Subject: Talking robot face for museum stands

Hello,

We build interactive exhibits for science museums. A customer wants a talking robot face that greets visitors and plays nine stored routines of speech and expression. We expect to order about ten a year for similar stands.

Visitors should see how it works, so no skin over the mechanism. Eyes, eyelids, brows, large lashes, jaw and each corner of the mouth must move, left and right independently where there are two. Expressions must read from 3 m. The head should turn 50° each way, tilt 15° each way, bow 15° and look up 45°. The mouth must open 20 mm and keep up with four syllables a second.

It is screwed to our plinth, 200 mm square and 700 mm high. We fit M4 threaded inserts to your pattern. A lamp hood hangs 550 mm above the deck, and nothing may swing more than 300 mm from the plinth's centre. A round rail stands 500 mm from that centre; the face must notice a person there, straight ahead or 45° to either side. One technician lifts it on and off, so please stay under 4 kg.

The plinth supplies 6 V DC, up to 25 A, on an XT60 lead, and nine console buttons on a 12-pole M12 lead. Both arrive at the back, where plugs and fuses must be reachable with the face in place.

It runs indoors, eight hours a day, one minute in five. A jammed drive must be cut off within two seconds. If power fails the head may sink, but must not come to rest on its own bodywork.

We assume the usual prototype workshop: machining, sheet work, printing, moulding and casting contacts, finishing, electronics assembly and catalogue suppliers.

Regards,
Exhibit engineering

# The design

**What the face has to do**

1. **Nineteen joints.** The neck needs turn, bow, look-up and tilt. The bow and the look-up share two axes (decision 4), so the neck has four. The jaw has one, the lip corners four, the eyes four, and lids, brows and lashes two each. All are hobby servos on the 6 V supply. I plan steady use at a third of stall torque, because the face runs one minute in five all day.

2. **Load cases.** The head with its gimbal is estimated at 1.1 kg. The hard cases are that mass held far back, and any servo stalled against a blocked part.

**A base that sees, speaks and stays light**

3. **Eight walls, 148 mm across flats.** Neighbouring walls face 45° apart, so three of them aim the infrared distance sensors without angled brackets. At the rail the beams are 2 × 500 × sin 22.5° = 383 mm apart, about a person's width. Two sensors at ±45° would leave 707 mm. A square box would need angled mounts.
   - The front wall also carries a 52 mm loudspeaker behind 25 holes.
   - Walls are 2 mm aluminium 5052. Eight of them, 59.4 × 177 × 2 mm, weigh 0.45 kg before openings. In steel they would weigh 1.32 kg and bring an estimated 3.1 kg to almost 4 kg before cables.

**A neck that bows although the chin is close**

4. **Two pitch axes.** The chin sits just over the neck box, so a nod axis at the neck's top gives only 3° down. A taller neck would free the chin but lift the lashes towards the lamp hood. Instead a link leans ±15° about an axis under the chin, and the head nods from level to 37° up at the link's top. Together they bow 15° and look up 52°.

5. **Lean and nod drives.** Leaned back 15°, the nod axis lies 71 mm behind the lean axis, and with the head nodded fully up its centre lies an estimated 15 mm further back. That needs 1.1 × 9.81 × 0.086 = 0.93 N m. A 3.2 N m servo gives 1.07 N m steady; a 2 N m one gives 0.67 and fails. The spare 0.14 N m rests on estimates, so the head with its gimbal must be weighed and its centre found. In a full bow that centre lies an estimated 50 mm ahead of the nod axis, so nod needs about 1.1 × 9.81 × 0.050 = 0.54 N m and gets the same servo.
   - Both servos drive the same cheek of the link. The other cheek runs in plastic bushes on steel sleeves, so the output shaft does not carry the head alone.
   - Rubber-ringed pins in arc slots stop both axes 1.5° beyond the working range, so a head without power meets the rubber at 16.5° of lean and 1.5° of nod.
   - That is why the nod ends at level. With 3° more of nod and stops 3° beyond the range, the head would sink to 18° and 6°. Tilted 20° with its jaw 19° open, it would then have the rear corner of its lower band 3.1 mm inside the neck cover. Each degree of nod moves that corner about 1.5 mm and each degree of lean 0.35 mm, so it now clears the cover by 4.5 × 1.5 + 1.5 × 0.35 − 3.1 = 4.2 mm, before the rubber gives.

6. **Turn.** A servo on the axis would block the cables. The neck therefore stands on a hollow stainless spindle with a 14 mm passage, in two 6804 bearings. A 1 N m servo beside it drives a crank 1:1 through a rod. For about 1.6 kg at 80 mm radius of gyration, reaching 120°/s in 0.1 s takes about 0.21 N m, against 0.33 steady. With the mass 80 mm off axis, the bearings, 9.5 mm apart, see 1.6 × 9.81 × 80 / 9.5 = 132 N, which is small for this size.

7. **Tilt.** A 2 N m servo sits in the gimbal, with its horn on the front bulkhead and a bush in the rear one. The head is nearly balanced sideways, so most of that torque is reserve.

8. **Steel where servos push.** The three servo holders, the neck floor and the lower jaw tray are 2 mm S355 in its cold-forming grade, which bends at a radius of one thickness. The other sheet metal of neck and head is aluminium.

**Eyes outside a narrow head**

9. **Eyes 140 mm apart on outriggers.** The head is 55 mm wide and full of neck and jaw drives. Two 52 mm eyeballs inside would need a head twice as wide. Outboard, eyes and mechanism both stay visible.
   - The pan servo sits inside the printed ball. The alternative, a servo on the frame, needs a rod that follows two axes.
   - The tilt servo hangs on the outrigger, and a lever and cradle reach into the ball from behind.
   - The lid runs on a 20 × 27 × 4 bearing round that servo's output, so lid and eye share an axis.

10. **Brows and lashes.** Brows sit directly on servo horns through a short arm. Each lash turns on its own pin and is driven by a rod from a servo below. Micro servos of 0.18 N m stall do all of this.

**A mouth that talks**

11. **Jaw.** It hangs on two bushes between the lip servos. A 1 N m servo on a 25 mm arm puts 40 to 47 N into one rod, giving at least 1.06 N m at the jaw. The jaw's weight needs far less; the lips' resistance is unknown, so I keep the reserve.

12. **Lips.** Each lip is a straight silicone strip, 213 × 9.5 × 4 mm, held at each end on a servo arm. Moulded lips would need a tool for twenty pieces a year.

**Power and cables**

13. **A servo board on the head.** Sixteen servos wired to the base would bring 48 cores through the neck. With the board on the head, only two power cores, a bus and the two leads of lean and nod pass, in a 6 mm sleeve with a free loop at lean, nod and tilt.
    - All drives at stall take 14 × 0.65 + 2 + 1.5 + 1.5 + 2 × 2.5 = 19.1 A.
    - Two fused branches each have a current monitor and an electronic switch, so the controller can cut a stalled branch.

**Making ten a year**

- Sheet parts: laser cut and bent, with no dedicated tooling. Thin aluminium takes M3 screws in clinch nuts.
- Spindle, bearing housing, spacers, sleeves and lash pins: turned.
- Outriggers, lid rings and lash hubs: milled from bar, as they need bearing seats or keys.
- Eyeballs: resin printed. Pupils and sensor bezels: laser-cut acrylic.
- Bought: servos, horns, bearings, bushes, ball links, sensors, speaker, connectors, fuses and screws.

**Assembly and service**

1. Fit boards and cleats to the floor plate, then the five front and side walls.
2. Build the turn unit under the top plate and set it in.
3. Add neck floor, lean servo, link and the gimbal with the harness already tied to it; lead the harness through the spindle, then close the neck box.
4. Build the head frame, then lid servos, lashes, eye drives, lids, eyes and brows from outside.
5. Hang in the finished mouth, connect the jaw rod and fit the head board.
6. Plug up the base through its back, fit the last three walls and screw the feet down.

An eye drive is held to the head by two M3 screws, reached from outside.

**Check against the brief**

- Turn 50°, tilt 15°: met, 60° and 20° each way.
- Bow 15°, look up 45°: met, 15° and 52°.
- Mouth 20 mm: met, 26 mm at the lower band's front (59 mm from the hinge, 25° swing).
- Four syllables a second: to be tested. Full travel both ways takes 50 / 300 = 0.17 s of 0.25 s, before acceleration.
- Height 550 mm: met, about 501 mm at the highest lash tip in the worst pose.
- Swing 300 mm: met, about 251 mm (120 out, 220 back).
- Plinth 200 mm: met, under 160 mm with fittings, mating plugs apart. Four M4 screws, one in each foot, go into your inserts, which form a rectangle about the plinth's centre, 134.1 mm from left to right and 97.3 mm from front to back.
- Mass 4 kg: met by estimate, 3.1 kg plus cables, against my own aim of 2.9 kg; to be weighed.
- Supply 25 A: met, 19.1 A for the drives and 0.75 A for the logic.
- Nine routines: not in the model yet. The controller reads your nine buttons and has a sound memory, but speech and movements must still be stored.
- Noticing visitors, legibility at 3 m, daily duty: to be tested. Brushed servos are the likely wearing parts.
- Stall cut-off in 2 s: to be tested; planned at 1 s, and it depends on currents stored for each routine. The trip lies 0.4 A above them and a jammed micro servo takes 0.65 A, so the trip must be set lower wherever a routine allows such a servo more than 0.25 A.
- Plugs and fuses from the back: met for the two supply and console plugs, which sit in the middle back wall. The two blade fuses stand on the power board, 26 and 35 mm behind that wall. It comes off by four screws, but reaching the fuses is to be tested.
- Power failure: not shown yet. There are no brakes. The head sinks onto the rubber stops, and at 20° of tilt with the jaw 19° open it clears the neck cover by about 4 mm (decision 5). But 1 mm of give at the nod pin, 24 mm from its axis, is 2.4° and takes 3.6 mm of that, so the give under the sinking head must be worked out before release. The jaw's weight puts only about 0.02 N m on its hinge, and the head is nearly balanced sideways. Whether the dead jaw and tilt servos hold their places, and how far the rubber gives, is to be tested.
- Weak spot: with the jaw blocked and its servo stalled, the lower tray's sharpest notch is estimated close to yield. The tray needs a larger radius there or more steel beside it, and a new sum with the rod's full 47 N, before release. This needs a test.

design.py (build123d, millimetres) builds the pieces and their assembly, and ends with product, the parts list, where each made piece names the folder of its shop programs. Its other words: bodies: what moves as one, the first standing still; joins: how the copies of a body hold; joints: a tree, each at 0 in the pose drawn; stops: copies that meet at the end of a range; loops: pins that close a linkage; cables: drawn only; order: each copy with the way it comes from, and how far; show: about six seconds of the product at work; stands: false if it is held, hung or bolted down; mounted: what a wall, door or bench holds; slings: cloth or cord fast to two bodies; yearly: how many are made in a year; spec: the ratings, loads, sizes and flows of such a product; turn: leaves its place by turning; drives: what moves each axis. Part 1 of 4:

FILE: design.py
"""Talking robot face with 19 servo joints: an eight-sided base, a four-axis neck and a skinless sheet-metal head."""
import math
from collections import defaultdict, namedtuple
from itertools import accumulate

from build123d import *


# ---------------------------------------------------------------- stock and screw holes
THICK, MEDIUM, THIN = 2, 1.5, 1  # sheet; every bend has an inner radius of one thickness
M2, M25, M3, M4 = 2, 2.5, 3, 4  # tapped holes; M2 in 1.5 mm sheet is tightened to 0.1 N m
CLEAR = {M2: 2.4, M25: 2.9, M3: 3.4, M4: 4.5}
PITCH = {M2: 0.4, M25: 0.45, M3: 0.5, M4: 0.7}
CLINCH_HOLE, CLINCH_EDGE = 4.2, 4.5  # thin aluminium sheet takes M3 screws in self-clinching nuts
SUNK_HOLE, SUNK_HEAD = 3.5, (6.72, 1.86)  # ISO 10642 M3
WASHER = (3.2, 7, 0.5)  # ISO 7089 M3

RIGHT, LEFT = 1, -1  # as the viewer sees them
SIDES = {RIGHT: "right", LEFT: "left"}
TURN_POSE, PAN_POSE = -13, 16
LID_POSE = {RIGHT: 29, LEFT: -12}
GAZE_POSE = {RIGHT: 2, LEFT: -3}  # downward
BROW_POSE = {RIGHT: 11, LEFT: 8.5}
LASH_POSE = {RIGHT: 28.5, LEFT: 25.5}
LEAN_RANGE, NOD_RANGE, JAW_RANGE = (-15, 15), (-37, 0), (-6, 19)  # forward and down count plus; at its low end the jaw's bands lie parallel
BROW_MIDDLE = 14

# ---------------------------------------------------------------- base; heights from the deck that the feet are screwed to
DECK_SCREW_L = 8  # into the deck's threaded inserts
BASE_FLATS, BASE_TOP, BASE_GAP, FACES = 148, 179, 2, 8
BASE_IN, FLOOR_Z = BASE_FLATS / 2 - THICK, BASE_GAP + THICK
PANEL_W, PLATE_PLAY = 59.4, 0.2
CLEAT, CLEAT_T, CLEAT_L, CLEAT_HOLE, CLEAT_PITCH = 12, 3, 44, 5, 35  # angle 12 x 12 x 3
PANEL_ROWS = (BASE_GAP + THICK + CLEAT_HOLE, BASE_TOP - THICK - CLEAT_HOLE)
FOOT_W, FOOT_H, FOOT_OUT, FOOT_CORNER, FOOT_PITCH, FOOT_HOLE = 46, 13.5, 14.5, 5, 26, 7.8
SENSOR_Z, WINDOW, BEZEL, BEZEL_PITCH = 147.5, (27.7, 6.5), (39, 20.5), 32.8
MOUNT, MOUNT_T, MOUNT_PITCH, MOUNT_SINK = (54, 18), 6, 48, 8  # behind the bezels
SENSOR, SENSOR_LENSES, SENSOR_PITCH, SENSOR_EAR = (29.5, 13, 13.5), 6.3, 37, 1.5  # Sharp GP2D12, with its ears at the back of its case
SENSOR_POST, SENSOR_STUD, SENSOR_POST_TAP = SENSOR[2] - SENSOR_EAR - MOUNT_T, 5, 4.5
SPEAKER_Z, SPEAKER_RINGS, SPEAKER_HOLE = 78.5, ((7.7, 8), (15.4, 16)), 2.4
SPEAKER_W, SPEAKER_CUT, SPEAKER_PITCH, SPEAKER_FLANGE = 52, 48, 42, 0.8  # 52 mm frame speaker
BAFFLE_W, BAFFLE_H, BAFFLE_DEEP, BAFFLE_FOOT, BAFFLE_PITCH = 56, 79, 10, 12.5, (42.5, 103)
GASKET_T, GASKET_BORE = 12, 45  # foam, squeezed by a third between the speaker's rim and the grille
SWITCH_Z, SWITCH_CUT = 70, (22, 28.7)  # rocker switch 31 x 25 in the back wall
INLET_AT, INLET_CUT, INLET_PITCH = (13, 35), (12, 19), 25  # XT60 panel plug in the back wall
CONSOLE_AT, CONSOLE_HOLE = (-13, 35), 16.2  # M12 socket for the console's buttons
GROMMET_HOLE = 20
TIE, TIE_BAND, TIE_HEAD, TIE_SLOT, TIE_PITCH = (8.8, 6), (1, 2.5), (5, 3.6, 4.7), (5, 2.4), 10
HARNESS_D, HARNESS_R, HARNESS_PITCH, HARNESS_SQUEEZE = 6, 19, 8, 0.4  # the neck's sleeved cables, their bends, and their ties' slots and grip
SPARE_HOLES = [(54, 13.5), (54, -30), (29, -29), (44.5, 29)]

# ---------------------------------------------------------------- neck turn
BEARING_BORE, BEARING_OD, BEARING_W, BEARING_RING = 20, 32, 7, 23.6  # 6804
BEARING_RINGS, BEARING_SEAT, BEARING_JOURNAL = (23.8, 24.3), 31.98, 20.01  # N7 and k6
BEARING_TOP, SPACER_L, SPACER_BORE = 174.5, 2.5, 20.1
BEARING_LOW = BEARING_TOP - 2 * BEARING_W - SPACER_L
HOUSING_D, HOUSING_SHOULDER, FLANGE_D, FLANGE_T, SPIGOT_D, FLANGE_PCD = 40, 29, 64, 4.5, 46, 55
TABLE_D, TABLE_RECESS, TABLE_T, TABLE_PCD, TABLE_PILOT, PASSAGE = 42, 43, 5, 31, 18, 14
NUT_PITCH, NUT_D, NUT_FACE, NUT_T, NUT_SLOT = 1, 32, 26, 6, 4  # lock nut KM4, ISO 2982
SPINDLE_END, SPINDLE_THREAD_L, SPINDLE_FLATS, SPINDLE_FLATS_L = 146, 8, 18.5, 10
CRANK_T, CRANK_R, TURN_ARM, BALL_SPACER, STOP_ANGLE = 3, 15, 30, 10, 44
CRANK_TOP = BEARING_LOW - SPACER_L
TURN_SERVO_Y, POST_L, POST_ANGLES = 40, 55, (120, 180, 240)
DECK_TOP = BASE_TOP - THICK - FLANGE_T - POST_L

# ---------------------------------------------------------------- neck box; heights from its underside
NECK_Z, NECK_HALF, NECK_FRONT, NECK_BACK = 181, 32, -44.5, 45
SKIRT_H, SLOPE, SLOPE_L, BACK_LEAN, BACK_L = 19, 29, 64, 30, 67
NECK_ROW, NECK_LIP, COVER_LIP = 6.3, 10, 11
SKIRT_SCREWS, FLOOR_SCREWS = (-25.2, -8.4, 8.4, 25.2), (-32.5, -16.5, -0.5, 15.5, 31.5)
SLOPE_SCREWS, BACK_SCREWS, COVER_ROW = (7, 24.5, 42, 59.5), (10, 28.5, 47), 6.5

# ---------------------------------------------------------------- lean, nod and tilt
LEAN, ELBOW, NOD = (5, 21), (35, 37), (56, 106)  # the lean axis lies under the chin, so that the jaw swings along the neck's cover
NOD_TO_TILT, HOLDER_TOP = 42, 20
HORN_SIDE = 25  # each horn's face and each idler cheek lie this far from the middle
HOLDER_HALF, HOLDER_NOSE = 13.5, 9.5
LEAN_HOLDER_Y, LEAN_HOLDER_SCREWS = (19, 42), [(x, y) for x in (-15, -0.5) for y in (24, 37)]
GIMBAL_SCREWS = [(x, y) for x in (-9.5, 0.5) for y in (1.5, 16)]
NOD_HOLDER_Y, GIMBAL_TIE, GUARD_W, GUARD_OVER = (-8, 24), (-6, 8), 20, 1.5  # the guard stands out over both edges of the holder's base
CHEEK_R, ELBOW_R = 12.5, 11
WEB_Y, WEB_Z, WEB_LIP, WEB_SCREWS, WEB_TIE = 54, (56, 76), 12.5, [(46, 61), (46, 71)], 66
BUSH_BORE, BUSH_OD, BUSH_L, BUSH_FLANGE, BUSH_T, PIN_D = 6, 8, 4, 12, 1, 5.95
END_PLAY, IDLER_PLAY = 0.1, 0.5  # each way: between turned faces, and between bent walls
Sleeve = namedtuple("Sleeve", "bore d length collar t")
PIVOT_SLEEVE = Sleeve(3.2, PIN_D, BUSH_L + 2 * IDLER_PLAY, 9, 1)
IDLER_SIDE = HORN_SIDE - BUSH_T - IDLER_PLAY
LEAN_STOP, NOD_STOP = (30, 19), (24, -10)  # radius and angle of each stop pin about its axis
OVERTRAVEL = 1.5  # degrees from each end of the controller's range to the buffer; more would let a dead, tilted head sink onto the neck's cover
LEAN_TRAVEL, NOD_TRAVEL = ((low - OVERTRAVEL, high + OVERTRAVEL) for low, high in (LEAN_RANGE, NOD_RANGE))
BUFFER_BORE, BUFFER_D, BUFFER_T, STOP_SLOT, STOP_RIM = 5.7, 10, 4, 11, 4

# ---------------------------------------------------------------- head; heights from the tilt axis
HEAD_Z = NECK_Z + NOD[1] + NOD_TO_TILT
HEAD_IN = 25.5
HEAD_OUT = HEAD_IN + THICK
TILT_HORN_Y = 32
REAR_WALL_Y = TILT_HORN_Y + 2 * HORN_SIDE
HEAD_SIDE = [(-45, -1, 2), (-22, -3, 4), (-7, -20, 4), (-6, -41, 2), (24.5, -46.4, 3), (27, -20, 4), (30, -7, 3), (95, -5, 3), (95, 55, 3),
             (72, 63, 3), (24, 69, 3), (18, 69, 1), (-12, 61, 3), (-24, 65, 1), (-45, 57, 2)]
LEAD_HOLE, FRONT_TIE, SHELF_TIES = (46, 41), 17, 16
LEDGE_L, LEDGE_TIE, LEDGE_HALVES, TONGUE_Z = 12, 7, (17, 9), -17  # the rear bulkhead's shelf and tongue, to which the cables are tied
TONGUE_L = 37  # it passes under the head board, and its end is folded up
FRONT_WALL_Z, REAR_WALL_Z, WALL_LIP = (-13, 23), (-10, 53), 13
FRONT_WALL_SCREWS, REAR_WALL_SCREWS = [(23.5, -1), (23.5, 17)], [(90.5, 0), (90.5, 46)]
FOREHEAD, FOREHEAD_LEAN, FOREHEAD_H, TEMPLE = (-48.5, 15.5), 9, 44, (20, 12)
CHEEK_LOW, CHEEK_FOLD, CHEEK_L = (20.6, 21.5), 88, 5.5
LENS_S, LENS_D, RAY_R, RAY, RAY_STEP = 28.4, 14.4, 10.7, (4, 1.5), 23
FOREHEAD_HOLES, FOREHEAD_HOLE = [(-17, LENS_S), (17, LENS_S), (-4.3, 16), (4.3, 16)], 2.2
NOSE_HALF, NOSE_L, NOSE_FOLD, NOSE_WING, NOSE_FLARE, NOSE_UNDER = 13.4, 43.5, 31, 22, 72, 19
NOSE_UNDER_FOLD, NOSE_UNDER_CORNER = 92, 7
FACE_SCREWS = [(-30, 52), (-22, 52)]
CROWN_WINDOW = (34, 34)
CROWN, CROWN_SLOPE, CROWN_L, CROWN_LIP, CROWN_SCREWS, CROWN_ROW = (18, 69), 7, 54, 11, (8, 36), 6.5

# ---------------------------------------------------------------- eyes and lids
EYE, EYE_R, EYE_WALL, EYE_OPEN = (70, -36, 14), 26, 1.8, 12
PUPIL_D, PUPIL_T, PUPIL_Y = 23.5, 1.5, 23.1
PAN_SERVO_Z, SHELF_HALF = -6, 9
CRADLE_SCREWS = [(24, -15.5), (31, -15.5)]
LID_BEARING, LID_BEARING_RINGS, LID_SEAT, JOURNAL_D = (20, 27, 4), (22.3, 22.8), 26.98, 19.96  # 6704, pressed into its ring and bonded on its journal
OUTRIGGER_T, SHOULDER_D, SHOULDER_T, JOURNAL_L = 6, 22, 0.5, 3.4
OUTRIGGER = [(-6, -13.5, 2), (6, -13.5, 2), (24, -7.5, 4), (24, 17.5, 4), (6, 23, 2), (-6, 23, 2), (-10.5, 12.5, 2), (-10.5, -7, 2)]
OUTRIGGER_SCREWS, OUTRIGGER_TAP, EAR_PLAY = [(19.5, -4), (19.5, 14)], 4.2, 0.4
COLLAR_BORE, CASE_POCKET, GEAR_POCKET, GEAR_POCKET_SIZE, LEVER_R = 12.4, 4.6, 8.5, (18.4, 6.4), 10.5
RING_X, RING_T, RING_R, RING_LIP, RING_LUG = HEAD_OUT + OUTRIGGER_T + SHOULDER_T, 4.5, 15.5, 24.5, 3
LID_FRONT, LID_HALF, LID_LOW, LID_HIGH, LID_MIDDLE = 28.5, 9.8, 1.5, 19, 8
LID_FACET, LID_FACET_FOLD, LID_OUTER_FOLD, LID_INNER_FOLD = 14.7, 28, 45, 18
LID_CREST, LID_CREST_FOLD, LID_WING_FOLD = 9.5, 29, 36
LID_SHOULDER, LID_WRIST, LID_OUTER, LID_DROP = 12, 7, 14, -2
LID_LEG_R, LID_LEG_HOLE = 12.5, 15.5
LID_WINGS = {1: [(-2.2, 15.5), (-1.2, 16.2)], -1: [(-2.2, 15.5), (-2.9, 25.5), (-1.5, 25.5)]}  # outboard and inboard
LID_ARM, LID_SCREW_R, LID_SCREW_STEP = 18, 16.5, 22
LID_SERVO, LID_ROD, LID_RATIO = (10, 48), 46, 0.87  # the ratio is the linkage's least

# ---------------------------------------------------------------- brows and lashes
BROW, BROW_Y = (55.3, 54.5), -51
BROW_BLADE = [(-31.4, -8.3), (42.9, 1.7), (51.9, 10.8), (-22.8, 10.8)]
BROW_TAB, BROW_TAB_Z, BROW_SCREWS = (-1, 17), 10.8, [(3.5, 7.5), (12.5, 7.5)]
BROW_ARM_LOW = 7
BROW_HORN_Y, BROW_BRACKET_SCREWS = -32, [(4, 59.5), (12, 60)]
LASH, LASH_Y, LASH_FOLD = (94.5, 48.5), 49, 60
LASH_L, LASH_HEEL = 70, (-1, 9)
LASH_UPPER, LASH_LOWER = [(89.5, 31.5), (22.5, 24)], [(81.5, 31), (24.5, 24)]  # tip and shoulder of each face
LASH_SLOTS, LASH_SLOT, LASH_SLOT_RIM = (22.2, 33, 45.5, 58), 6.6, (4.2, 4)
LASH_PIVOT, KEY, KEY_H, KEY_OFF, HUB_T, HUB_R, LASH_ARM = (9.5, 6.5), (9, 1.5), 1.3, 3.4, 3, 6.3, 18
LASH_SERVO, LASH_PLATE_Y, LASH_BRACKET_SCREWS = (93, 7), 65, [(75, 16), (75, 28)]
LASH_BRACKET_ROOT, LASH_BRACKET_LIP = (11, 33), (80, 101, -5)
LASH_BRACKET = [(101, 30, 2), (103.5, 34, 2), (103.5, 50, 3), (98, 56, 3), (72, 56, 3), (62, 33, 3)]
LASH_PIN_D, LASH_PIN_TAP, LASH_PIN_END, CLIP_GROOVE, CLIP_T = 9, 6, 2.2, 4, 0.7  # DIN 6799 4

# ---------------------------------------------------------------- mouth
BAND_R, BAND_H, BAND_ARC, BAND_FLAT, BAND_SCREW, BAND_ROWS = 42, 22, 70, 11, 4.5, (4.5, -6)
UPPER_JAW, LOWER_JAW = (-18, -50.7, 10), (-23.5, -77.2, 4)  # y and z of the band's centre, and its rise to the front
TRAY_OUT, TRAY_TOP, LIP_AXIS = 35.1, 10.5, (18.2, -2.7)
TRAY_WALL, LOWER_FLOOR_END, LOWER_FOLD_END, LOWER_WALL_TOP = (-4.2, 30), 7.5, 13, 5.7
RELIEF_HOLE = 3  # it ends the slit in front of each of the lower tray's walls
DRIVE_RAIL, DRIVE_RAIL_END, WINDOW_CORNER = 4, 20, 1  # over the lip servo's window, in the wall that the jaw's pushrod drives
LIP_T, LIP_H, LIP_L, LIP_END, LIP_ARM, LIP_SWING = 4, 9.5, 213, 5, 10, 30  # both lips are the same straight strip
LIP_SLEEVE = Sleeve(2.2, 3.5, LIP_T - 0.5, 6, 0.5)  # its collar squeezes the lip by an eighth
UPPER_LIP = {LEFT: 22, RIGHT: 5, "run": 34, "bends": [(-6, 44, 21), (-84, 29, 21), (28, 49, 59), (1, 92, 46)]}
LOWER_LIP = {LEFT: -1, RIGHT: 18, "run": 35, "bends": [(-25, 44, 18), (74, 36, 19), (-9, 74, 63), (-14, 62, 35)]}
JAW_HINGE, JAW_PIN, JAW_ARM, JAW_RATIO = (-7, -78), (22, -73), 25, 1.06  # the ratio is the linkage's least
LUG_SIDE, LUG_R, YOKE_R = 11, 5.5, 7  # the jaw hangs by two lugs in a yoke, between its lip servos
JAW_SERVO = (8, -9)
HANGER_Y, HANGER_LIP, HANGER_ROW, HANGER_SCREWS, HANGER_X = (11.5, 29.5), 12, 7.5, (16.3, 24.7), 6

# ---------------------------------------------------------------- boards
BOARD_T, BOARD_CORNER, BOARD_HOLE, BOARD_POST, HEAD_POST = 1.6, 2, 3.2, 10, 15
Board = namedtuple("Board", "size holes sockets")  # sockets: name -> (kind, x, y, angle)
POWER_AT, CONTROLLER_AT, HEAD_BOARD_Z = (0, 32), (0, -21), 18  # the power board lies just inside the three back walls
POWER = Board((76, 48), [(-34, -20), (34, -20), (-27, 20), (27, 20)], {
    "supply": ("XT60", -32, 1, 90), "switch": ("Mega-Fit", 26, 1, 0), "monitor": ("PH4", -14, -19.7, 0),
    "controller": ("VH3", 21, -17.5, 0), "head": ("XT30", 30, 12, 0),
    "head fuse": ("F15", -1, 14, 0), "neck fuse": ("F7.5", -1, 5, 0)})
CONTROLLER = Board((80, 54), [(x, y) for x in (-36, 36) for y in (-23, 23)], {
    "power": ("VH3", -21, -20, 0), "buttons": ("XH10", -34, 0, 90), "bus": ("XH4", 13.5, 21, 0), "speaker": ("XH2", 26, 21, 0), "monitor": ("PH4", -15.5, 4, 90),
    **{name: ("XH3", -25 + 12.5 * k, 21, 0) for k, name in enumerate(("turn", "lean", "nod"))},
    **{f"sensor {k + 1}": ("PH3", -1 + 12.5 * k, -21, 0) for k in range(3)}})
HEAD_SERVOS = ("right brow", "right lid", "left lid", "left brow", "right eye pan", "right eye tilt", "left eye tilt", "left eye pan",
               "right lash", "jaw", "tilt", "left lash", "upper right lip", "lower right lip", "lower left lip", "upper left lip")
HEAD_BOARD = Board((60, 70), [(x, y) for x in (-17.5, 17.5) for y in (-17, 31)], {
    "power": ("XT30", -18.5, -28, 0), "bus": ("XH4", 18, -29, 0),
    **{name: ("XH3", 13.5 * (k % 4 - 1.5), 22.5 - 8 * (k // 4), 0) for k, name in enumerate(HEAD_SERVOS)}})

# ---------------------------------------------------------------- bought units
Servo = namedtuple("Servo", "length width ears ear_t holes hole up down near collar collar_h gear spline teeth spline_h screw horn_t horn_top disc circle")
MICRO = Servo(22.8, 12.2, 32.3, 2.5, [(8.6, 0), (-19.2, 0)], 2.1, 6.8, 15.9, 6.1, 11.6, 4, 5.6, 4.8, 21, 3, M2, 2, 15, 14, 10)
STANDARD = Servo(40.4, 20, 54.5, 2.5, [(x, y) for x in (14.65, -34.85) for y in (-5, 5)], 4.4, 10, 26.7, 10.1, 13, 1.6, 10, 5.9, 25, 3.8, M3, 2.5, 16.6, 20, 14)
CLINCHED_EARS = [(x + math.copysign(0.2, x), y) for x, y in STANDARD.holes]  # clinch nuts keep their distance from the window
Link = namedtuple("Link", "thread ball stand top eye eye_t shank reach bare")
SMALL_LINK = Link(M2, 4.8, 3.2, 1.8, 7.2, 2.4, 4, 13, 7)
LARGE_LINK = Link(M3, 6.4, 4.2, 2.4, 9.2, 3.2, 5.5, 17, 9)
Connector = namedtuple("Connector", "series amps pins pitch end deep high plug_high pin_row pin_hole rows pegs", defaults=(1, ()))
CONNECTORS = {**{f"XH{n}": Connector("JST XH", 3, n, 2.5, 2.45, 5.75, 7, 9.8, 0.5, None) for n in (2, 3, 4, 10)},
              **{f"PH{n}": Connector("JST PH", 2, n, 2, 1.95, 4.5, 6, 8, 0.5, None) for n in (3, 4)},
              **{f"F{n}": Connector("Fuse", n, 2, 8.1, 2.2, 5.4, 9, 18, 0, 1.7) for n in (15, 7.5)},  # mini blade fuses in their holders
              "VH3": Connector("JST VH", 10, 3, 3.96, 1.95, 8.5, 9.4, 16.5, 0.5, 1.7), "XT30": Connector("Amass XT30", 15, 2, 5, 2.6, 5.2, 10.7, 17, 0, 2.7),
              "XT60": Connector("Amass XT60", 30, 2, 7.2, 4.2, 8.2, 16, 24, 0, 4.5),
              "Mega-Fit": Connector("Molex Mega-Fit", 23, 4, 5.7, 3.5, 12.5, 14.8, 27, 0, 1.8, 2, [(-8.02, -3.175), (8.02, -3.175)])}
PEG_HOLE = 3
INLET_FLANGE, INLET_BODY, INLET_POLES, INLET_CUP = (16, 34, 2.5), (11.5, 18.5, 11), 7.2, (4.3, 4)
CONSOLE_FLANGE, CONSOLE_THREAD, CONSOLE_TAIL, CONSOLE_CUPS, CONSOLE_NUT = (20, 4), 16, 15, 4, (19, 3)
POST_FLATS, POST_THREAD = 5.5, {BOARD_POST: 5, HEAD_POST: 7.5, POST_L: 8}
BASKET, POLE_PLATE, MAGNET_D, MAGNET_BORE, MAGNET_T, TAG_PITCH, TAG_REACH = 18, 3, 40, 20, 8, 6, 23.2
SWITCH_RIM, SWITCH_DEEP, SWITCH_TILT, SWITCH_TAB = (31, 25, 2.2), 17, 8, (0.8, 6.3, 9)
SWITCH_TABS = [(x, y) for y in (5.5, -5.5) for x in (0, 10)]
UP, DOWN = (Align.CENTER, Align.CENTER, Align.MIN), (Align.CENTER, Align.CENTER, Align.MAX)
X, Y, Z = Vector(1, 0, 0), Vector(0, 1, 0), Vector(0, 0, 1)


# ================================================================ modelling helpers
def polar(r, angle, centre=(0, 0)):
    return centre[0] + r * math.cos(math.radians(angle)), centre[1] + r * math.sin(math.radians(angle))


def turned(point, angle, centre=(0, 0)):
    """A point given in axes that lie at centre and are turned by angle."""
    return (*polar(point[1], angle + 90, polar(point[0], angle, centre)), *point[2:])


def grid(width, height=0, y=0):
    return sorted({(sx * width / 2, y + sy * height / 2) for sx in (-1, 1) for sy in (-1, 1)})


def spot(origin, way=Z, across=None, side=RIGHT):
    """A place whose z points along way and whose x along across; on the left side its mirror image."""
    flip = lambda v: Vector(side * Vector(v).X, Vector(v).Y, Vector(v).Z)
    return Location(Plane(flip(origin), x_dir=None if across is None else flip(across), z_dir=flip(way)))


def setback(angle, t):
    """From the corner of a fold's outer faces back to where its bend begins."""
    return 2 * t * math.tan(math.radians(angle) / 2)


def outline(points, mode=Mode.ADD):
    """A polygon in the open sketch; a third number rounds that corner."""
    corners, runs = [Vector(*p[:2]) for p in points], []
    for k, (corner, point) in enumerate(zip(corners, points)):
        back, on = (corners[k - 1] - corner).normalized(), (corners[(k + 1) % len(corners)] - corner).normalized()
        r, half = (*point, 0)[2], math.acos(max(-1, min(1, back.dot(on)))) / 2
        runs.append([corner + back * (r / math.tan(half)), corner + (back + on).normalized() * (r / math.sin(half) - r), corner + on * (r / math.tan(half))] if r else [corner])
    edges = [Edge.make_three_point_arc(*run) for run in runs if len(run) == 3]
    edges += [Edge.make_line(a[-1], b[0]) for a, b in zip(runs, runs[1:] + runs[:1]) if (a[-1] - b[0]).length > 1e-6]
    face = Face(Wire(edges))
    add(face if face.normal_at().Z > 0 else -face, mode=mode)


def lever(bosses):
    """The outline of a lever round two bosses (x, y, radius), in the open sketch."""
    (ax, ay, ar), (bx, by, br) = bosses
    along, spread = math.degrees(math.atan2(by - ay, bx - ax)), math.degrees(math.acos((ar - br) / math.hypot(bx - ax, by - ay)))
    outline([polar(ar, along + spread, (ax, ay)), polar(ar, along - spread, (ax, ay)), polar(br, along - spread, (bx, by)), polar(br, along + spread, (bx, by))])
    for x, y, r in bosses:
        with Locations((x, y)):
            Circle(r)


def pierce(points, d):
    """Round holes in the open sketch."""
    with Locations(*points):
        Circle(d / 2, mode=Mode.SUBTRACT)


def drill(places, d, depth):
    """Round holes in the open part, each along the z of its place."""
    with Locations(*places):
        Hole(d / 2, depth)


def fold(wall, a, b, angle, t, radius=None):
    """Bends the sheet along the edge a to b of a wall (sketched on that plane, t thick); the metal runs on to the left of a to b,
    and a positive angle folds it up. Gives the next wall's plane: origin at the middle of the edge, x along it, y away from it."""
    radius = radius or t
    start, end, up = wall.from_local_coords(a), wall.from_local_coords(b), wall.z_dir
    along = (end - start).normalized()
    centre = (start + end) / 2 + up * (t + radius if angle > 0 else -radius)
    hinge = along if angle > 0 else -along
    section = Face(Wire.make_polygon([start, end, end + up * t, start + up * t]))
    add(Solid.revolve(section, abs(angle), Axis(centre, hinge)))
    swing = lambda v: v.rotate(Axis((0, 0, 0), hinge), abs(angle))
    return Plane(centre + swing((start + end) / 2 - centre), x_dir=along, z_dir=swing(up))


def flange(wall, a, b, angle, t, length, corner=2):
    """A fold with a plain flange of that flat length."""
    plane, half = fold(wall, a, b, angle, t), math.dist(a, b) / 2
    with BuildSketch(plane) as leaf:
        outline([(-half, 0), (half, 0), (half, length, corner), (-half, length, corner)])
    extrude(leaf.sketch, amount=t)
    return plane


def tie_slots(x, y, pitch=TIE_PITCH, mode=Mode.SUBTRACT):
    with Locations(*[(x + dx, y) for dx, _ in grid(pitch)]):
        SlotOverall(*TIE_SLOT, rotation=90, mode=mode)


def servo_window(servo, at, angle, hole, corner=0):
    """The window and ear holes of a servo whose output lies at that point and whose short end points along angle."""
    with Locations(Location((*at, 0), (0, 0, angle))):
        with Locations((servo.near - servo.length / 2, 0)):
            if corner:
                RectangleRounded(servo.length + 0.5, servo.width + 0.5, corner, mode=Mode.SUBTRACT)
            else:
                Rectangle(servo.length + 0.5, servo.width + 0.5, mode=Mode.SUBTRACT)
        pierce(CLINCHED_EARS if hole == CLINCH_HOLE else servo.holes, hole)


def horn_holes(servo):
    return [polar(servo.circle / 2, a) for a in ((0, 180) if servo is MICRO else (0, 90, 180, 270))]


def horn_seat(servo, at=(0, 0)):
    """Holes for a disc horn: its screws, and room for the head of its centre screw."""
    with Locations(at):
        pierce(horn_holes(servo), CLEAR[servo.screw])
        Circle(servo.screw + 0.2, mode=Mode.SUBTRACT)


# ================================================================ bought parts
SCREW_HEADS = {M2: (4, 1.6), M25: (4.7, 1.4), M3: (5.7, 1.65), M4: (7.6, 2.2)}  # ISO 7045 for M2, ISO 7380 above
NUTS = {M2: (4, 1.6), M3: (5.5, 2.4)}  # ISO 4032


def make_screw(d, length):
    across, high = SCREW_HEADS[d]
    rim, crown = (0.45 * high, 0.3 * across) if d == M2 else (0.15 * high, 0.21 * across)
    with BuildPart() as screw:
        with BuildSketch(Plane.XZ):
            with BuildLine():
                Polyline((crown, high), (0, high), (0, -length), (0.38 * d, -length), (d / 2, 0.12 * d - length), (d / 2, 0), (across / 2, 0), (across / 2, rim))
                RadiusArc((across / 2, rim), (crown, high), -0.55 * across)
            make_face()
        revolve(axis=Axis.Z)
        with BuildSketch(Plane.XY.offset(high)):
            if d == M2:
                Rectangle(2, 0.5)
                Rectangle(0.5, 2)
            else:
                RegularPolygon(0.32 * d, 6, major_radius=False)
        extrude(amount=-0.6 * high, mode=Mode.SUBTRACT)
    return screw.part


def make_sunk_screw(length):
    across, high = SUNK_HEAD
    with BuildPart() as screw:
        with BuildSketch(Plane.XZ):
            outline([(0, 0), (0, -length), (0.4 * M3, -length), (M3 / 2, 0.1 * M3 - length), (M3 / 2, -high), (across / 2, 0)])
        revolve(axis=Axis.Z)
        with BuildSketch():
            RegularPolygon(1, 6, major_radius=False)
        extrude(amount=-0.6 * high, mode=Mode.SUBTRACT)
    return screw.part


def make_clinch_nut():
    with BuildPart() as nut:
        Cylinder(6.3 / 2, 1.5, align=UP)
        Cylinder(CLINCH_HOLE / 2, 0.9, align=DOWN)
        Hole(M3 / 2)
    return nut.part


def make_cable_tie():
    """Drawn tight round a bundle and the sheet that lies behind y = 0."""
    (wide, deep), (t, band) = TIE, TIE_BAND
    with BuildPart() as tie:
        with BuildSketch():
            with Locations((0, deep / 2 - THICK)):
                RectangleRounded(wide + 2 * t, deep + 2 * t, 0.5 + t)
                RectangleRounded(wide, deep, 0.5, mode=Mode.SUBTRACT)
        extrude(amount=band / 2, both=True)
        with Locations((0, -THICK, 0)):
            Box(*TIE_HEAD, align=(Align.CENTER, Align.MAX, Align.CENTER))
    return tie.part


def make_harness_tie(stack, head_behind):
    """Drawn tight round the harness and the stack of sheets that lies behind y = 0."""
    (t, band), r, top = TIE_BAND, HARNESS_D / 2, HARNESS_D - HARNESS_SQUEEZE
    with BuildPart() as tie:
        with BuildSketch():
            for out, mode in ((t, Mode.ADD), (0, Mode.SUBTRACT)):
                right = [(r + out, -stack - out, 0.2 + out), (r + out, top + out, r - HARNESS_SQUEEZE + out)]
                outline(right + [(-x, *rest) for x, *rest in reversed(right)], mode)
        extrude(amount=band / 2, both=True)
        with Locations((0, -stack - TIE_HEAD[1] / 2 if head_behind else top + TIE_HEAD[1] / 2, 0)):
            Box(*TIE_HEAD)
    return tie.part


def make_tube(bore, d, length):
    with BuildPart() as tube:
        with BuildSketch():
            Circle(d / 2)
            Circle(bore / 2, mode=Mode.SUBTRACT)
        extrude(amount=length)
    return tube.part


def make_nut(d):
    flats, high = NUTS[d]
    with BuildPart() as nut:
        Cylinder(0.59 * flats, high, align=UP)
        chamfer(nut.edges().filter_by(GeomType.CIRCLE), 0.08 * flats)
        with BuildSketch():
            RegularPolygon(flats / 2, 6, major_radius=False)
        extrude(amount=high, mode=Mode.INTERSECT)
        Hole(d / 2)
    return nut.part


def make_lock_nut():
    with BuildPart() as nut:
        with BuildSketch(Plane.XZ):
            outline([(BEARING_BORE / 2, 0), (NUT_D / 2, 0), (NUT_D / 2, NUT_T - 1.7), (NUT_FACE / 2, NUT_T), (BEARING_BORE / 2, NUT_T)])
        revolve(axis=Axis.Z)
        with PolarLocations(NUT_D / 2, 4):
            Box(NUT_SLOT, NUT_SLOT, NUT_T, align=UP, mode=Mode.SUBTRACT)
    return nut.part


def make_standoff(length):
    with BuildPart() as standoff:
        Cylinder(0.59 * POST_FLATS, length, align=UP)
        chamfer(standoff.edges().filter_by(GeomType.CIRCLE), 0.08 * POST_FLATS)
        with BuildSketch():
            RegularPolygon(POST_FLATS / 2, 6, major_radius=False, rotation=30)
        extrude(amount=length, mode=Mode.INTERSECT)
        drill([Pos(0, 0, z) for z in (0, length)], M3, POST_THREAD[length])
    return standoff.part


def make_sensor_post():
    with BuildPart() as post:
        with BuildSketch():
            RegularPolygon(POST_FLATS / 2, 6, major_radius=False, rotation=30)
        extrude(amount=SENSOR_POST)
        Cylinder(M3 / 2, SENSOR_STUD, align=DOWN)
        drill([Pos(0, 0, SENSOR_POST)], M3, SENSOR_POST_TAP)
    return post.part


def make_rod(d, length):
    with BuildPart() as rod:
        Cylinder(d / 2, length, align=DOWN)
        chamfer(rod.edges().filter_by(GeomType.CIRCLE), 0.12 * d)
    return rod.part


def make_bush():
    with BuildPart() as bush:
        with BuildSketch(Plane.XZ):
            low, r = BUSH_T - BUSH_L, BUSH_OD / 2
            outline([(BUSH_BORE / 2, low), (r - 0.3, low), (r, low + 0.5), (r, 0), (BUSH_FLANGE / 2, 0), (BUSH_FLANGE / 2, BUSH_T), (BUSH_BORE / 2 + 0.3, BUSH_T), (BUSH_BORE / 2, BUSH_T - 0.3)])
        revolve(axis=Axis.Z)
    return bush.part


def make_clip():
    with BuildPart() as clip:
        with BuildSketch():
            Circle(4.5)
            Circle(CLIP_GROOVE / 2, mode=Mode.SUBTRACT)
            outline([(-1.7, 0), (-1.7, -1.5), (-2.6, -5), (2.6, -5), (1.7, -1.5), (1.7, 0)], Mode.SUBTRACT)
        extrude(amount=CLIP_T)
    return clip.part


def make_grommet():
    with BuildPart() as grommet:
        with BuildSketch(Plane.XZ):
            r = GROMMET_HOLE / 2
            outline([(7.5, 2, 0.4), (7.5, -THICK - 2, 0.4), (12.5, -THICK - 2, 0.8), (12.5, -THICK, 0.8), (r, -THICK), (r, 0), (12.5, 0, 0.8), (12.5, 2, 0.8)])
        revolve(axis=Axis.Z)
    return grommet.part


def spline(servo, play=0.0):
    step = 180 / servo.teeth
    outline([polar(servo.spline / 2 + play - 0.3 * (k % 2), k * step) for k in range(2 * servo.teeth)])


def make_servo_case(servo):
    middle, high = servo.near - servo.length / 2, servo.up + servo.down
    with BuildPart() as case:
        with BuildSketch(Plane.XY.offset(-servo.down)):
            with Locations((middle, 0)):
                RectangleRounded(servo.length, servo.width, 0.6)
        extrude(amount=high)
        with BuildSketch():
            with Locations((middle, 0)):
                RectangleRounded(servo.ears, servo.width, 1)
            pierce(servo.holes, servo.hole)
        extrude(amount=servo.ear_t)
        with BuildSketch(Plane.XY.offset(servo.up)):
            Circle(servo.collar / 2)
            with Locations((-servo.collar / 2 - 0.15 * servo.gear, 0)):
                Circle(servo.gear / 2)
        extrude(amount=servo.collar_h)
        with Locations((0, 0, servo.up + servo.collar_h)):
            Hole(servo.spline / 2 + 0.05, 2)
    return case.part


def make_servo_output(servo):
    collar = servo.up + servo.collar_h
    with BuildPart() as output:
        with BuildSketch(Plane.XY.offset(collar - 2)):
            Circle(servo.spline / 2)
        extrude(amount=2.4)
        with BuildSketch(Plane.XY.offset(collar + 0.4)):
            spline(servo, -0.01)
        extrude(amount=servo.spline_h - 0.4)
        with Locations((0, 0, collar + servo.spline_h)):
            Hole(servo.screw / 2, servo.spline_h + 1)
    return output.part


def make_horn(servo, arm=()):
    """An aluminium horn: a disc, or an arm with tapped holes at those radii."""
    low, hub = servo.up + servo.collar_h + 0.5, servo.spline / 2 + 1.3
    with BuildPart() as horn:
        with BuildSketch(Plane.XY.offset(servo.horn_top - servo.horn_t)):
            if arm:
                lever([(0, 0, hub + 0.3), (arm[-1], 0, 1.3 * servo.screw)])
            else:
                Circle(servo.disc / 2)
            pierce([(r, 0) for r in arm] or horn_holes(servo), servo.screw)
        extrude(amount=servo.horn_t)
        with BuildSketch(Plane.XY.offset(low)):
            Circle(hub)
        extrude(amount=servo.horn_top - servo.horn_t - low)
        with BuildSketch(Plane.XY.offset(low)):
            spline(servo)
        extrude(amount=servo.spline_h - 0.5, mode=Mode.SUBTRACT)
        Hole(servo.screw / 2 + 0.1)
    return horn.part


def make_link_ball(link):
    with BuildPart() as ball:
        with Locations((0, 0, link.stand)):
            Sphere(link.ball / 2)
        split(bisect_by=Plane.XY.offset(link.stand + link.top), keep=Keep.BOTTOM)
        Cone(0.9 * link.thread, 0.65 * link.thread, link.stand - 0.6 * link.top, align=UP)
        Hole(link.thread / 2 + 0.05)
    return ball.part


def make_link_eye(link):
    with BuildPart() as eye:
        Cylinder(link.eye / 2, link.eye_t)
        with BuildSketch(Plane.XY):
            neck = link.eye / 2 - 0.6
            outline([(neck, 0), (link.reach, 0), (link.reach, link.shank / 2), (link.bare, link.shank / 2), (neck, link.eye_t / 2 - 0.1)])
        revolve(axis=Axis.X)
        Sphere(link.ball / 2 + 0.02, mode=Mode.SUBTRACT)
        drill([spot((link.reach, 0, 0), X)], link.thread, link.reach - link.bare + 1)
    return eye.part


def make_sensor():
    wide, high, deep = SENSOR
    with BuildPart() as sensor:
        Box(wide, 8.4, SENSOR_LENSES, align=DOWN)
        with BuildSketch(Plane.XY.offset(-deep)):
            SlotCenterToCenter(SENSOR_PITCH, 7.5)
            pierce(grid(SENSOR_PITCH), 3.2)
        extrude(amount=SENSOR_EAR)
        with BuildSketch(Plane.XY.offset(-SENSOR_LENSES)):
            Rectangle(wide, high)
            with Locations((0, -high / 2)):
                Rectangle(10, 11)  # its three-pin plug
        extrude(amount=SENSOR_LENSES - deep)
        drill([Pos(x, 0) for x in (-10, 9)], 5.5, 0.6)  # emitter and detector lenses
    return sensor.part


def make_speaker_frame():
    rim, foot, t = SPEAKER_CUT / 2 - 1.5, SPEAKER_CUT / 2 - 2, SPEAKER_FLANGE
    with BuildPart() as frame:
        with BuildSketch(Plane.XZ):
            outline([(0, -BASKET), (foot, -BASKET), (rim + 0.9, 0), (rim + 0.9, t), (rim, t), (foot - 0.9, t - BASKET), (0, t - BASKET)])
        revolve(axis=Axis.Z)
        with PolarLocations((rim + foot) / 2, 4):
            with Locations((0, 0, -0.48 * BASKET)):
                Box(12, 0.42 * SPEAKER_CUT, BASKET / 2, mode=Mode.SUBTRACT)
        with BuildSketch():
            with BuildSketch(mode=Mode.PRIVATE) as rounds:
                Circle(SPEAKER_W / 2)
                with Locations(*grid(SPEAKER_PITCH, SPEAKER_PITCH)):
                    Circle(CLEAR[M3])
            make_hull(rounds.sketch.edges())
            Circle(rim, mode=Mode.SUBTRACT)
            pierce(grid(SPEAKER_PITCH, SPEAKER_PITCH), CLEAR[M3])
        extrude(amount=t)
        with Locations((0, 0, -BASKET), (0, 0, -BASKET - POLE_PLATE - MAGNET_T)):
            Cylinder(MAGNET_D / 2 - 1, POLE_PLATE, align=DOWN)
        with Locations((0, 0, -BASKET)):
            Cylinder(MAGNET_BORE / 2 - 2, 2 * POLE_PLATE + MAGNET_T, align=DOWN)
    return frame.part


def make_speaker_magnet():
    with BuildPart() as magnet:
        with Locations((0, 0, -BASKET - POLE_PLATE)):
            Cylinder(MAGNET_D / 2, MAGNET_T, align=DOWN)
            Cylinder(MAGNET_BORE / 2, MAGNET_T, align=DOWN, mode=Mode.SUBTRACT)
        chamfer(magnet.edges().filter_by(GeomType.CIRCLE), 0.5)
    return magnet.part


def make_speaker_cone():
    rim, coil, low, roll = SPEAKER_CUT / 2 - 1.5, MAGNET_BORE / 2 - 1.4, 2.5 - BASKET, 0.08 * SPEAKER_W
    with BuildPart() as cone:
        with BuildSketch(Plane.XZ):
            with BuildLine():
                for z in (0.8, 1.2):
                    Line((rim + 1.5, z), (rim - 0.5, z))
                    ThreePointArc((rim - 0.5, z), (rim - 0.5 - roll / 2, z + 0.35 * roll), (rim - 0.5 - roll, z))
                    Line((rim - 0.5 - roll, z), (coil, low + z))
                    ThreePointArc((coil, low + z), (coil / 2, low + z + 0.26 * coil), (0, low + z + 0.35 * coil))
                Line((rim + 1.5, 0.8), (rim + 1.5, 1.2))
                Line((0, low + 0.35 * coil + 0.8), (0, low + 0.35 * coil + 1.2))
            make_face()
        revolve(axis=Axis.Z)
        with BuildSketch(Plane.XY.offset(SPEAKER_FLANGE)):
            Circle(SPEAKER_W / 2 - 0.5)
            Circle(rim + 0.5, mode=Mode.SUBTRACT)
            pierce(grid(SPEAKER_PITCH, SPEAKER_PITCH), 2 * CLEAR[M3])
        extrude(amount=1.2)
    return cone.part


def make_speaker_tags():
    inner, hanging = MAGNET_D / 2 - 0.9, (Align.CENTER, Align.MAX, Align.MAX)
    with BuildPart() as tags:
        with Locations((0, -inner, -BASKET)):
            Box(10, 2.8, 1, align=hanging)
        with Locations(*[(x, -inner, -BASKET - 1) for x, _ in grid(TAG_PITCH)]):
            Box(2.4, TAG_REACH - inner, 0.5, align=hanging)
    return tags.part


def make_switch_housing():
    wide, long = SWITCH_CUT[0], SWITCH_CUT[1] - 0.2
    with BuildPart() as housing:
        Box(*SWITCH_RIM, align=UP)
        fillet(housing.edges().filter_by(Axis.Z), 1)
        chamfer(housing.faces().sort_by(Axis.Z)[-1].edges(), 0.5)
        Box(long - 0.3, wide - 0.3, SWITCH_DEEP, align=DOWN)
        with BuildSketch(Plane.XZ):  # snap wedges
            outline([(long / 2 - 0.2, -0.8), (long / 2 + 0.55, -3.4), (long / 2 - 0.2, -0.65 * SWITCH_DEEP)])
            mirror(about=Plane.YZ)
        extrude(amount=0.22 * wide, both=True)
        with Locations((0, 0, -5.6)):
            Box(long - 2.3, wide - 1.7, SWITCH_RIM[0], align=UP, mode=Mode.SUBTRACT)
        drill([spot((0, 0, SWITCH_RIM[2] / 2), Y)], 1.3, wide / 2 - 0.4)
        with Locations(*[(*p, -SWITCH_DEEP) for p in SWITCH_TABS]):
            Box(*SWITCH_TAB, align=DOWN)
        drill([spot((*p, -SWITCH_DEEP - 0.6 * SWITCH_TAB[2]), X) for p in SWITCH_TABS], 1.8, 1)
    return housing.part


def make_switch_rocker():
    r, slope, top = SWITCH_CUT[1] / 2 - 1.4, math.tan(math.radians(SWITCH_TILT)), SWITCH_RIM[2] / 2 + 0.3
    with BuildPart() as level:
        with BuildSketch(Plane.XZ):
            Circle(r)
            outline([(0, top), (r, top + r * slope), (r, -2), (-r, -2), (-r, top + r * slope)], Mode.INTERSECT)
        extrude(amount=SWITCH_CUT[0] / 2 - 1, both=True)
        Cylinder(0.6, SWITCH_CUT[0] - 0.9, rotation=(90, 0, 0))
        with BuildSketch(Plane(Location((0.55 * r, 0, top + 0.55 * r * slope), (0, -SWITCH_TILT, 0)))):
            Rectangle(0.4 * r, 0.6)
        extrude(amount=-0.2, mode=Mode.SUBTRACT)
        with BuildSketch(Plane(Location((-0.55 * r, 0, top + 0.55 * r * slope), (0, SWITCH_TILT, 0)))):
            Circle(0.2 * r)
            Circle(0.2 * r - 0.5, mode=Mode.SUBTRACT)
        extrude(amount=-0.2, mode=Mode.SUBTRACT)
    with BuildPart() as rocker:
        with Locations(Location((0, 0, SWITCH_RIM[2] / 2), (0, -SWITCH_TILT, 0))):
            add(level.part)
    return rocker.part


def contacts(c):
    """Where a connector's pins lie, from the first on."""
    columns = c.pins // c.rows
    return [((k % columns - (columns - 1) / 2) * c.pitch, c.pin_row + ((c.rows - 1) / 2 - k // columns) * c.pitch) for k in range(c.pins)]


def socket_length(c):
    return (c.pins // c.rows - 1) * c.pitch + 2 * c.end


def plug_section(c, play=0.0):
    """The outline of a plug, with the rib that keys it."""
    long = socket_length(c) - 1.6
    Rectangle(long + play, c.deep - 1.8 + play)
    with Locations((long / 2 - 1, c.deep / 2 - 0.9)):
        Rectangle(0.8 + play, 1 + play)


def make_socket(kind):
    c = CONNECTORS[kind]
    with BuildPart() as socket:
        Box(socket_length(c), c.deep, c.high, align=UP)
        with BuildSketch(Plane.XY.offset(2)):
            plug_section(c, -0.04)
        extrude(amount=c.high, mode=Mode.SUBTRACT)
    return socket.part


def make_plug(kind):
    c = CONNECTORS[kind]
    with BuildPart() as plug:
        with BuildSketch(Plane.XY.offset(2)):
            plug_section(c)
        extrude(amount=c.plug_high - 2)
    return plug.part


def make_supply_inlet():
    (wide, long, t), (cup, cup_l), poles = INLET_FLANGE, INLET_CUP, grid(0, INLET_POLES)
    with BuildPart() as inlet:
        with BuildSketch():
            RectangleRounded(wide, long, 5)
            pierce(grid(0, INLET_PITCH), CLEAR[M25])
        extrude(amount=t)
        Box(*INLET_BODY, align=DOWN)
        with BuildSketch(Plane.XY.offset(t)):  # the keyed mouth round the two pins
            outline([(-4.1, 7.9), (-4.1, -5.2), (-1.5, -7.9), (1.5, -7.9), (4.1, -5.2), (4.1, 7.9)])
            pierce(poles, 3.5)
        extrude(amount=-8, mode=Mode.SUBTRACT)
        with Locations(*[(*p, -INLET_BODY[2]) for p in poles]):
            Cylinder(cup / 2, cup_l, align=DOWN)
    return inlet.part


def make_console_socket():
    flange_d, t = CONSOLE_FLANGE
    with BuildPart() as socket:
        Cylinder(flange_d / 2, t, align=UP)
        chamfer(socket.faces().sort_by(Axis.Z)[-1].edges(), 0.4)
        Cylinder(CONSOLE_THREAD / 2, CONSOLE_TAIL, align=DOWN)
        Cylinder(3.7, CONSOLE_TAIL + CONSOLE_CUPS, align=DOWN)
        with BuildSketch(Plane.XY.offset(t)):  # the room for the plug, round the insert
            Circle(6)
            Circle(4.2, mode=Mode.SUBTRACT)
        extrude(amount=-9, mode=Mode.SUBTRACT)
        drill([Pos(*polar(r, 360 / n * k + 90), t) for r, n in ((3.15, 9), (1.2, 3)) for k in range(n)], 0.8, 9)
    return socket.part


def make_console_nut():
    flats, t = CONSOLE_NUT
    with BuildPart() as nut:
        with BuildSketch():
            RegularPolygon(flats / 2, 6, major_radius=False)
            Circle(CONSOLE_THREAD / 2, mode=Mode.SUBTRACT)
        extrude(amount=t)
    return nut.part


# ================================================================ base
PANEL_SCREWS = [(x, z) for z in PANEL_ROWS for x, _ in grid(CLEAT_PITCH)]
RIM_SCREWS = [turned((x, CLEAT_HOLE - BASE_IN), 360 / FACES * k) for k in range(FACES) for x, _ in grid(CLEAT_PITCH)]
HOUSING_SCREWS = [polar(FLANGE_PCD / 2, a) for a in (0, 60, 300)]
POSTS = [polar(FLANGE_PCD / 2, a) for a in POST_ANGLES]
TABLE_SCREWS = [polar(TABLE_PCD / 2, 90 * k) for k in range(4)]
BOARD_POSTS = [(at[0] + x, at[1] + y) for at, board in ((POWER_AT, POWER), (CONTROLLER_AT, CONTROLLER)) for x, y in board.holes]

def make_panel(sensor=False, speaker=False, switch=False):
    with BuildPart() as panel:
        with BuildSketch():
            with Locations((0, BASE_GAP)):
                Rectangle(PANEL_W, BASE_TOP - BASE_GAP, align=(Align.CENTER, Align.MIN))
            pierce(PANEL_SCREWS, CLEAR[M3])
            if sensor:
                with Locations((0, SENSOR_Z)):
                    Rectangle(*WINDOW, mode=Mode.SUBTRACT)
                    pierce(grid(BEZEL_PITCH), M25)
                    pierce(grid(MOUNT_PITCH), CLEAR[M2])
            if speaker:
                with Locations((0, SPEAKER_Z)):
                    pierce([(0, 0)] + [polar(r, 360 / n * k) for r, n in SPEAKER_RINGS for k in range(n)], SPEAKER_HOLE)
                    pierce(grid(*BAFFLE_PITCH), CLEAR[M3])
            if switch:
                with Locations((0, SWITCH_Z)):
                    Rectangle(*SWITCH_CUT, mode=Mode.SUBTRACT)
                with Locations(INLET_AT):
                    Rectangle(*INLET_CUT, mode=Mode.SUBTRACT)
                    pierce(grid(0, INLET_PITCH), M25)
                pierce([CONSOLE_AT], CONSOLE_HOLE)
        extrude(amount=THICK)
    return panel.part


def make_top_plate():
    with BuildPart() as plate:
        with BuildSketch():
            RegularPolygon(BASE_IN - PLATE_PLAY, FACES, major_radius=False, rotation=180 / FACES)
            Circle(SPIGOT_D / 2 + PLATE_PLAY, mode=Mode.SUBTRACT)
            pierce(RIM_SCREWS, CLEAR[M3])
            pierce(SPARE_HOLES, CLEAR[M2])
        extrude(amount=THICK)
        with Locations(*[(*p, THICK) for p in HOUSING_SCREWS + POSTS]):  # the neck box turns over these screws
            CounterSinkHole(SUNK_HOLE / 2, SUNK_HEAD[0] / 2, counter_sink_angle=90)
    return plate.part


def make_floor_plate():
    with BuildPart() as plate:
        with BuildSketch():
            RegularPolygon(BASE_IN - PLATE_PLAY, FACES, major_radius=False, rotation=180 / FACES)
            pierce(RIM_SCREWS + BOARD_POSTS, CLEAR[M3])
        extrude(amount=THICK)
    return plate.part


def make_cleat():
    with BuildPart() as cleat:
        with BuildSketch(Plane.YZ):
            outline([(0, 0), (CLEAT, 0), (CLEAT, CLEAT_T), (CLEAT_T, CLEAT_T), (CLEAT_T, CLEAT), (0, CLEAT)])
        extrude(amount=CLEAT_L / 2, both=True)
        for x, _ in grid(CLEAT_PITCH):
            drill([spot((x, CLEAT_HOLE, 0), Z), spot((x, 0, CLEAT_HOLE), Y)], M3, CLEAT_T)
    return cleat.part


def make_foot():
    half, heel = FOOT_W / 2, -2 * MEDIUM
    with BuildPart() as foot:
        with BuildSketch():
            outline([(-half, heel), (-half, FOOT_CORNER - FOOT_OUT, 2), (FOOT_CORNER - half, -FOOT_OUT, 2), (half - FOOT_CORNER, -FOOT_OUT, 2), (half, FOOT_CORNER - FOOT_OUT, 2), (half, heel)])
            pierce(grid(FOOT_PITCH, y=-FOOT_HOLE), CLEAR[M4])
        extrude(amount=MEDIUM)
        flange(Plane.XY, (-half, heel), (half, heel), 90, MEDIUM, FOOT_H + heel)
        drill([spot((x, 0, PANEL_ROWS[0]), Y) for x, _ in grid(CLEAT_PITCH)], CLEAR[M3], MEDIUM)
    return foot.part


def make_bezel():
    with BuildPart() as bezel:
        with BuildSketch():
            RectangleRounded(*BEZEL, 2.5)
            Rectangle(*WINDOW, mode=Mode.SUBTRACT)
            pierce(grid(BEZEL_PITCH), 2.7)
        extrude(amount=THICK)
    return bezel.part


def make_sensor_mount():
    with BuildPart() as mount:
        with BuildSketch():
            RectangleRounded(*MOUNT, 2)
            RectangleRounded(SENSOR[0] + 0.5, 9, 0.2, mode=Mode.SUBTRACT)
            pierce(grid(MOUNT_PITCH), M2)
        extrude(amount=MOUNT_T)
        with Locations(*[(*p, MOUNT_T) for p in grid(SENSOR_PITCH)]):  # the countersinks make room for the tips of the bezel's screws
            CounterSinkHole(M3 / 2, MOUNT_SINK / 2, counter_sink_angle=90)
    return mount.part


def make_speaker_bracket():
    half, baffle = BAFFLE_W / 2, Plane.XY.offset(-MEDIUM)
    with BuildPart() as bracket:
        with BuildSketch(baffle):
            Rectangle(BAFFLE_W, BAFFLE_H)
            Circle(SPEAKER_CUT / 2, mode=Mode.SUBTRACT)
            pierce(grid(SPEAKER_PITCH, SPEAKER_PITCH), CLINCH_HOLE)
        extrude(amount=MEDIUM)
        rise = BAFFLE_DEEP - 3 * MEDIUM
        for end in (1, -1):
            leg = flange(baffle, (-end * half, end * BAFFLE_H / 2), (end * half, end * BAFFLE_H / 2), 90, MEDIUM, rise, 0)
            flange(leg, (-half, rise), (half, rise), -90, MEDIUM, BAFFLE_FOOT)
        drill([Pos(x, y, BAFFLE_DEEP) for x, y in grid(*BAFFLE_PITCH)], CLINCH_HOLE, MEDIUM)
    return bracket.part


def make_speaker_gasket():
    """It is stuck to the wall, and shuts the cone's front off from the inside of the base."""
    with BuildPart() as gasket:
        with BuildSketch():
            RectangleRounded(BAFFLE_W, BAFFLE_W, 2)
            Circle(GASKET_BORE / 2, mode=Mode.SUBTRACT)
        extrude(amount=GASKET_T)
    return gasket.part


def make_board(board):
    with BuildPart() as laminate:
        with BuildSketch():
            RectangleRounded(*board.size, BOARD_CORNER)
            pierce(board.holes, BOARD_HOLE)
            for kind, x, y, angle in board.sockets.values():
                c = CONNECTORS[kind]
                for points, d in ((contacts(c), c.pin_hole), (c.pegs, PEG_HOLE)):
                    if points and d:
                        pierce([turned(p, angle, (x, y)) for p in points], d)
        extrude(amount=BOARD_T)
    return laminate.part


# ================================================================ neck turn
BREAK = 0.3  # lead-in chamfers


def make_housing():
    """z = 0 is the flange's face, under the top plate."""
    top, low, seat, shoulder = BEARING_TOP - BASE_TOP + THICK, BEARING_LOW - BASE_TOP + THICK, BEARING_SEAT / 2, HOUSING_SHOULDER / 2
    with BuildPart() as housing:
        with BuildSketch(Plane.XZ):
            outline([(seat + BREAK, low), (HOUSING_D / 2 - BREAK, low), (HOUSING_D / 2, low + BREAK), (HOUSING_D / 2, -FLANGE_T), (FLANGE_D / 2, -FLANGE_T), (FLANGE_D / 2, 0),
                     (SPIGOT_D / 2, 0), (SPIGOT_D / 2, MEDIUM - BREAK), (SPIGOT_D / 2 - BREAK, MEDIUM), (TABLE_RECESS / 2, MEDIUM), (TABLE_RECESS / 2, top),
                     (seat + BREAK, top), (seat, top - BREAK), (seat, top - BEARING_W), (shoulder, top - BEARING_W), (shoulder, low + BEARING_W), (seat, low + BEARING_W), (seat, low + BREAK)])
        revolve(axis=Axis.Z)
        drill([Pos(*p) for p in HOUSING_SCREWS], M3, FLANGE_T)
        drill([Pos(*p) for p in POSTS], CLEAR[M3], FLANGE_T)
    return housing.part


def make_spindle():
    """z = 0 is the turntable's face, under the neck floor."""
    shoulder, end, journal = BEARING_TOP - NECK_Z, SPINDLE_END - NECK_Z, BEARING_JOURNAL / 2
    with BuildPart() as spindle:
        with BuildSketch(Plane.XZ):
            outline([(PASSAGE / 2, end), (BEARING_BORE / 2 - 0.7, end), (BEARING_BORE / 2, end + 0.7), (BEARING_BORE / 2, end + SPINDLE_FLATS_L),
                     (journal, end + SPINDLE_FLATS_L + 1), (journal, shoulder), (BEARING_RING / 2, shoulder), (BEARING_RING / 2, -TABLE_T),
                     (TABLE_D / 2, -TABLE_T), (TABLE_D / 2, 0), (TABLE_PILOT / 2, 0), (TABLE_PILOT / 2, MEDIUM - BREAK), (TABLE_PILOT / 2 - BREAK, MEDIUM), (PASSAGE / 2 + BREAK, MEDIUM), (PASSAGE / 2, MEDIUM - BREAK)])
        revolve(axis=Axis.Z)
        with BuildSketch(Plane.XY.offset(end)):  # flats for the crank
            Circle(BEARING_BORE)
            Rectangle(2 * BEARING_BORE, SPINDLE_FLATS, mode=Mode.SUBTRACT)
        extrude(amount=SPINDLE_FLATS_L, mode=Mode.SUBTRACT)
        drill([Pos(*p) for p in TABLE_SCREWS], M3, TABLE_T)
    return spindle.part


def make_bearing_spacer():
    return make_tube(SPACER_BORE, BEARING_RING, SPACER_L)


def make_turn_crank():
    with BuildPart() as crank:
        with BuildSketch():
            lever([(0, 0, CRANK_R), (TURN_ARM, 0, 4.5)])
            for end in (1, -1):  # each lug meets a post 62 degrees from the middle, well short of the pushrod's dead centre
                lever([(0, 0, CRANK_R - 3), (*polar(FLANGE_PCD / 2, end * STOP_ANGLE), 3)])
            with BuildSketch(mode=Mode.PRIVATE) as bore:
                Circle(BEARING_BORE / 2 + 0.1)
                Rectangle(2 * BEARING_BORE, SPINDLE_FLATS + 0.15, mode=Mode.INTERSECT)
            add(bore.sketch, mode=Mode.SUBTRACT)
            pierce([(TURN_ARM, 0)], M3)
        extrude(amount=CRANK_T)
    return crank.part


def make_servo_deck():
    with BuildPart() as deck:
        with BuildSketch():
            outline([(-41, TURN_SERVO_Y + 15, 4), (-41, 20, 4), (-33, -3, 6), (-17, -30, 5), (16, -12, 8), (21, 20, 6), (21, TURN_SERVO_Y + 15, 4)])
            servo_window(STANDARD, (0, TURN_SERVO_Y), 0, CLINCH_HOLE)
            pierce(POSTS, CLEAR[M3])
            pierce([(0, 0)], GROMMET_HOLE)
        extrude(amount=THICK)
    return deck.part


# ================================================================ neck box
SLOPE_FOOT, BACK_FOOT = (NECK_FRONT, SKIRT_H), (NECK_BACK, 0)
FLOOR_ROW = [(y, NECK_ROW) for y in FLOOR_SCREWS]
SLOPE_ROW = [turned((s, -COVER_ROW), SLOPE, SLOPE_FOOT) for s in SLOPE_SCREWS]
BACK_ROW = [turned((s, COVER_ROW), 90 - BACK_LEAN, BACK_FOOT) for s in BACK_SCREWS]


def side_screws(points, x, side):
    """Screws at (y, z) whose heads bear on a face that looks outward at x."""
    return [spot((x, y, z), X, Y, side) for y, z in points]


def inside(points, x):
    """Nuts at (y, z) on the faces that look inward at x and -x."""
    return [spot((x, y, z), -X, Y, side) for side in SIDES for y, z in points]


def both_sides(points, x):
    return side_screws(points, x, RIGHT) + side_screws(points, x, LEFT)
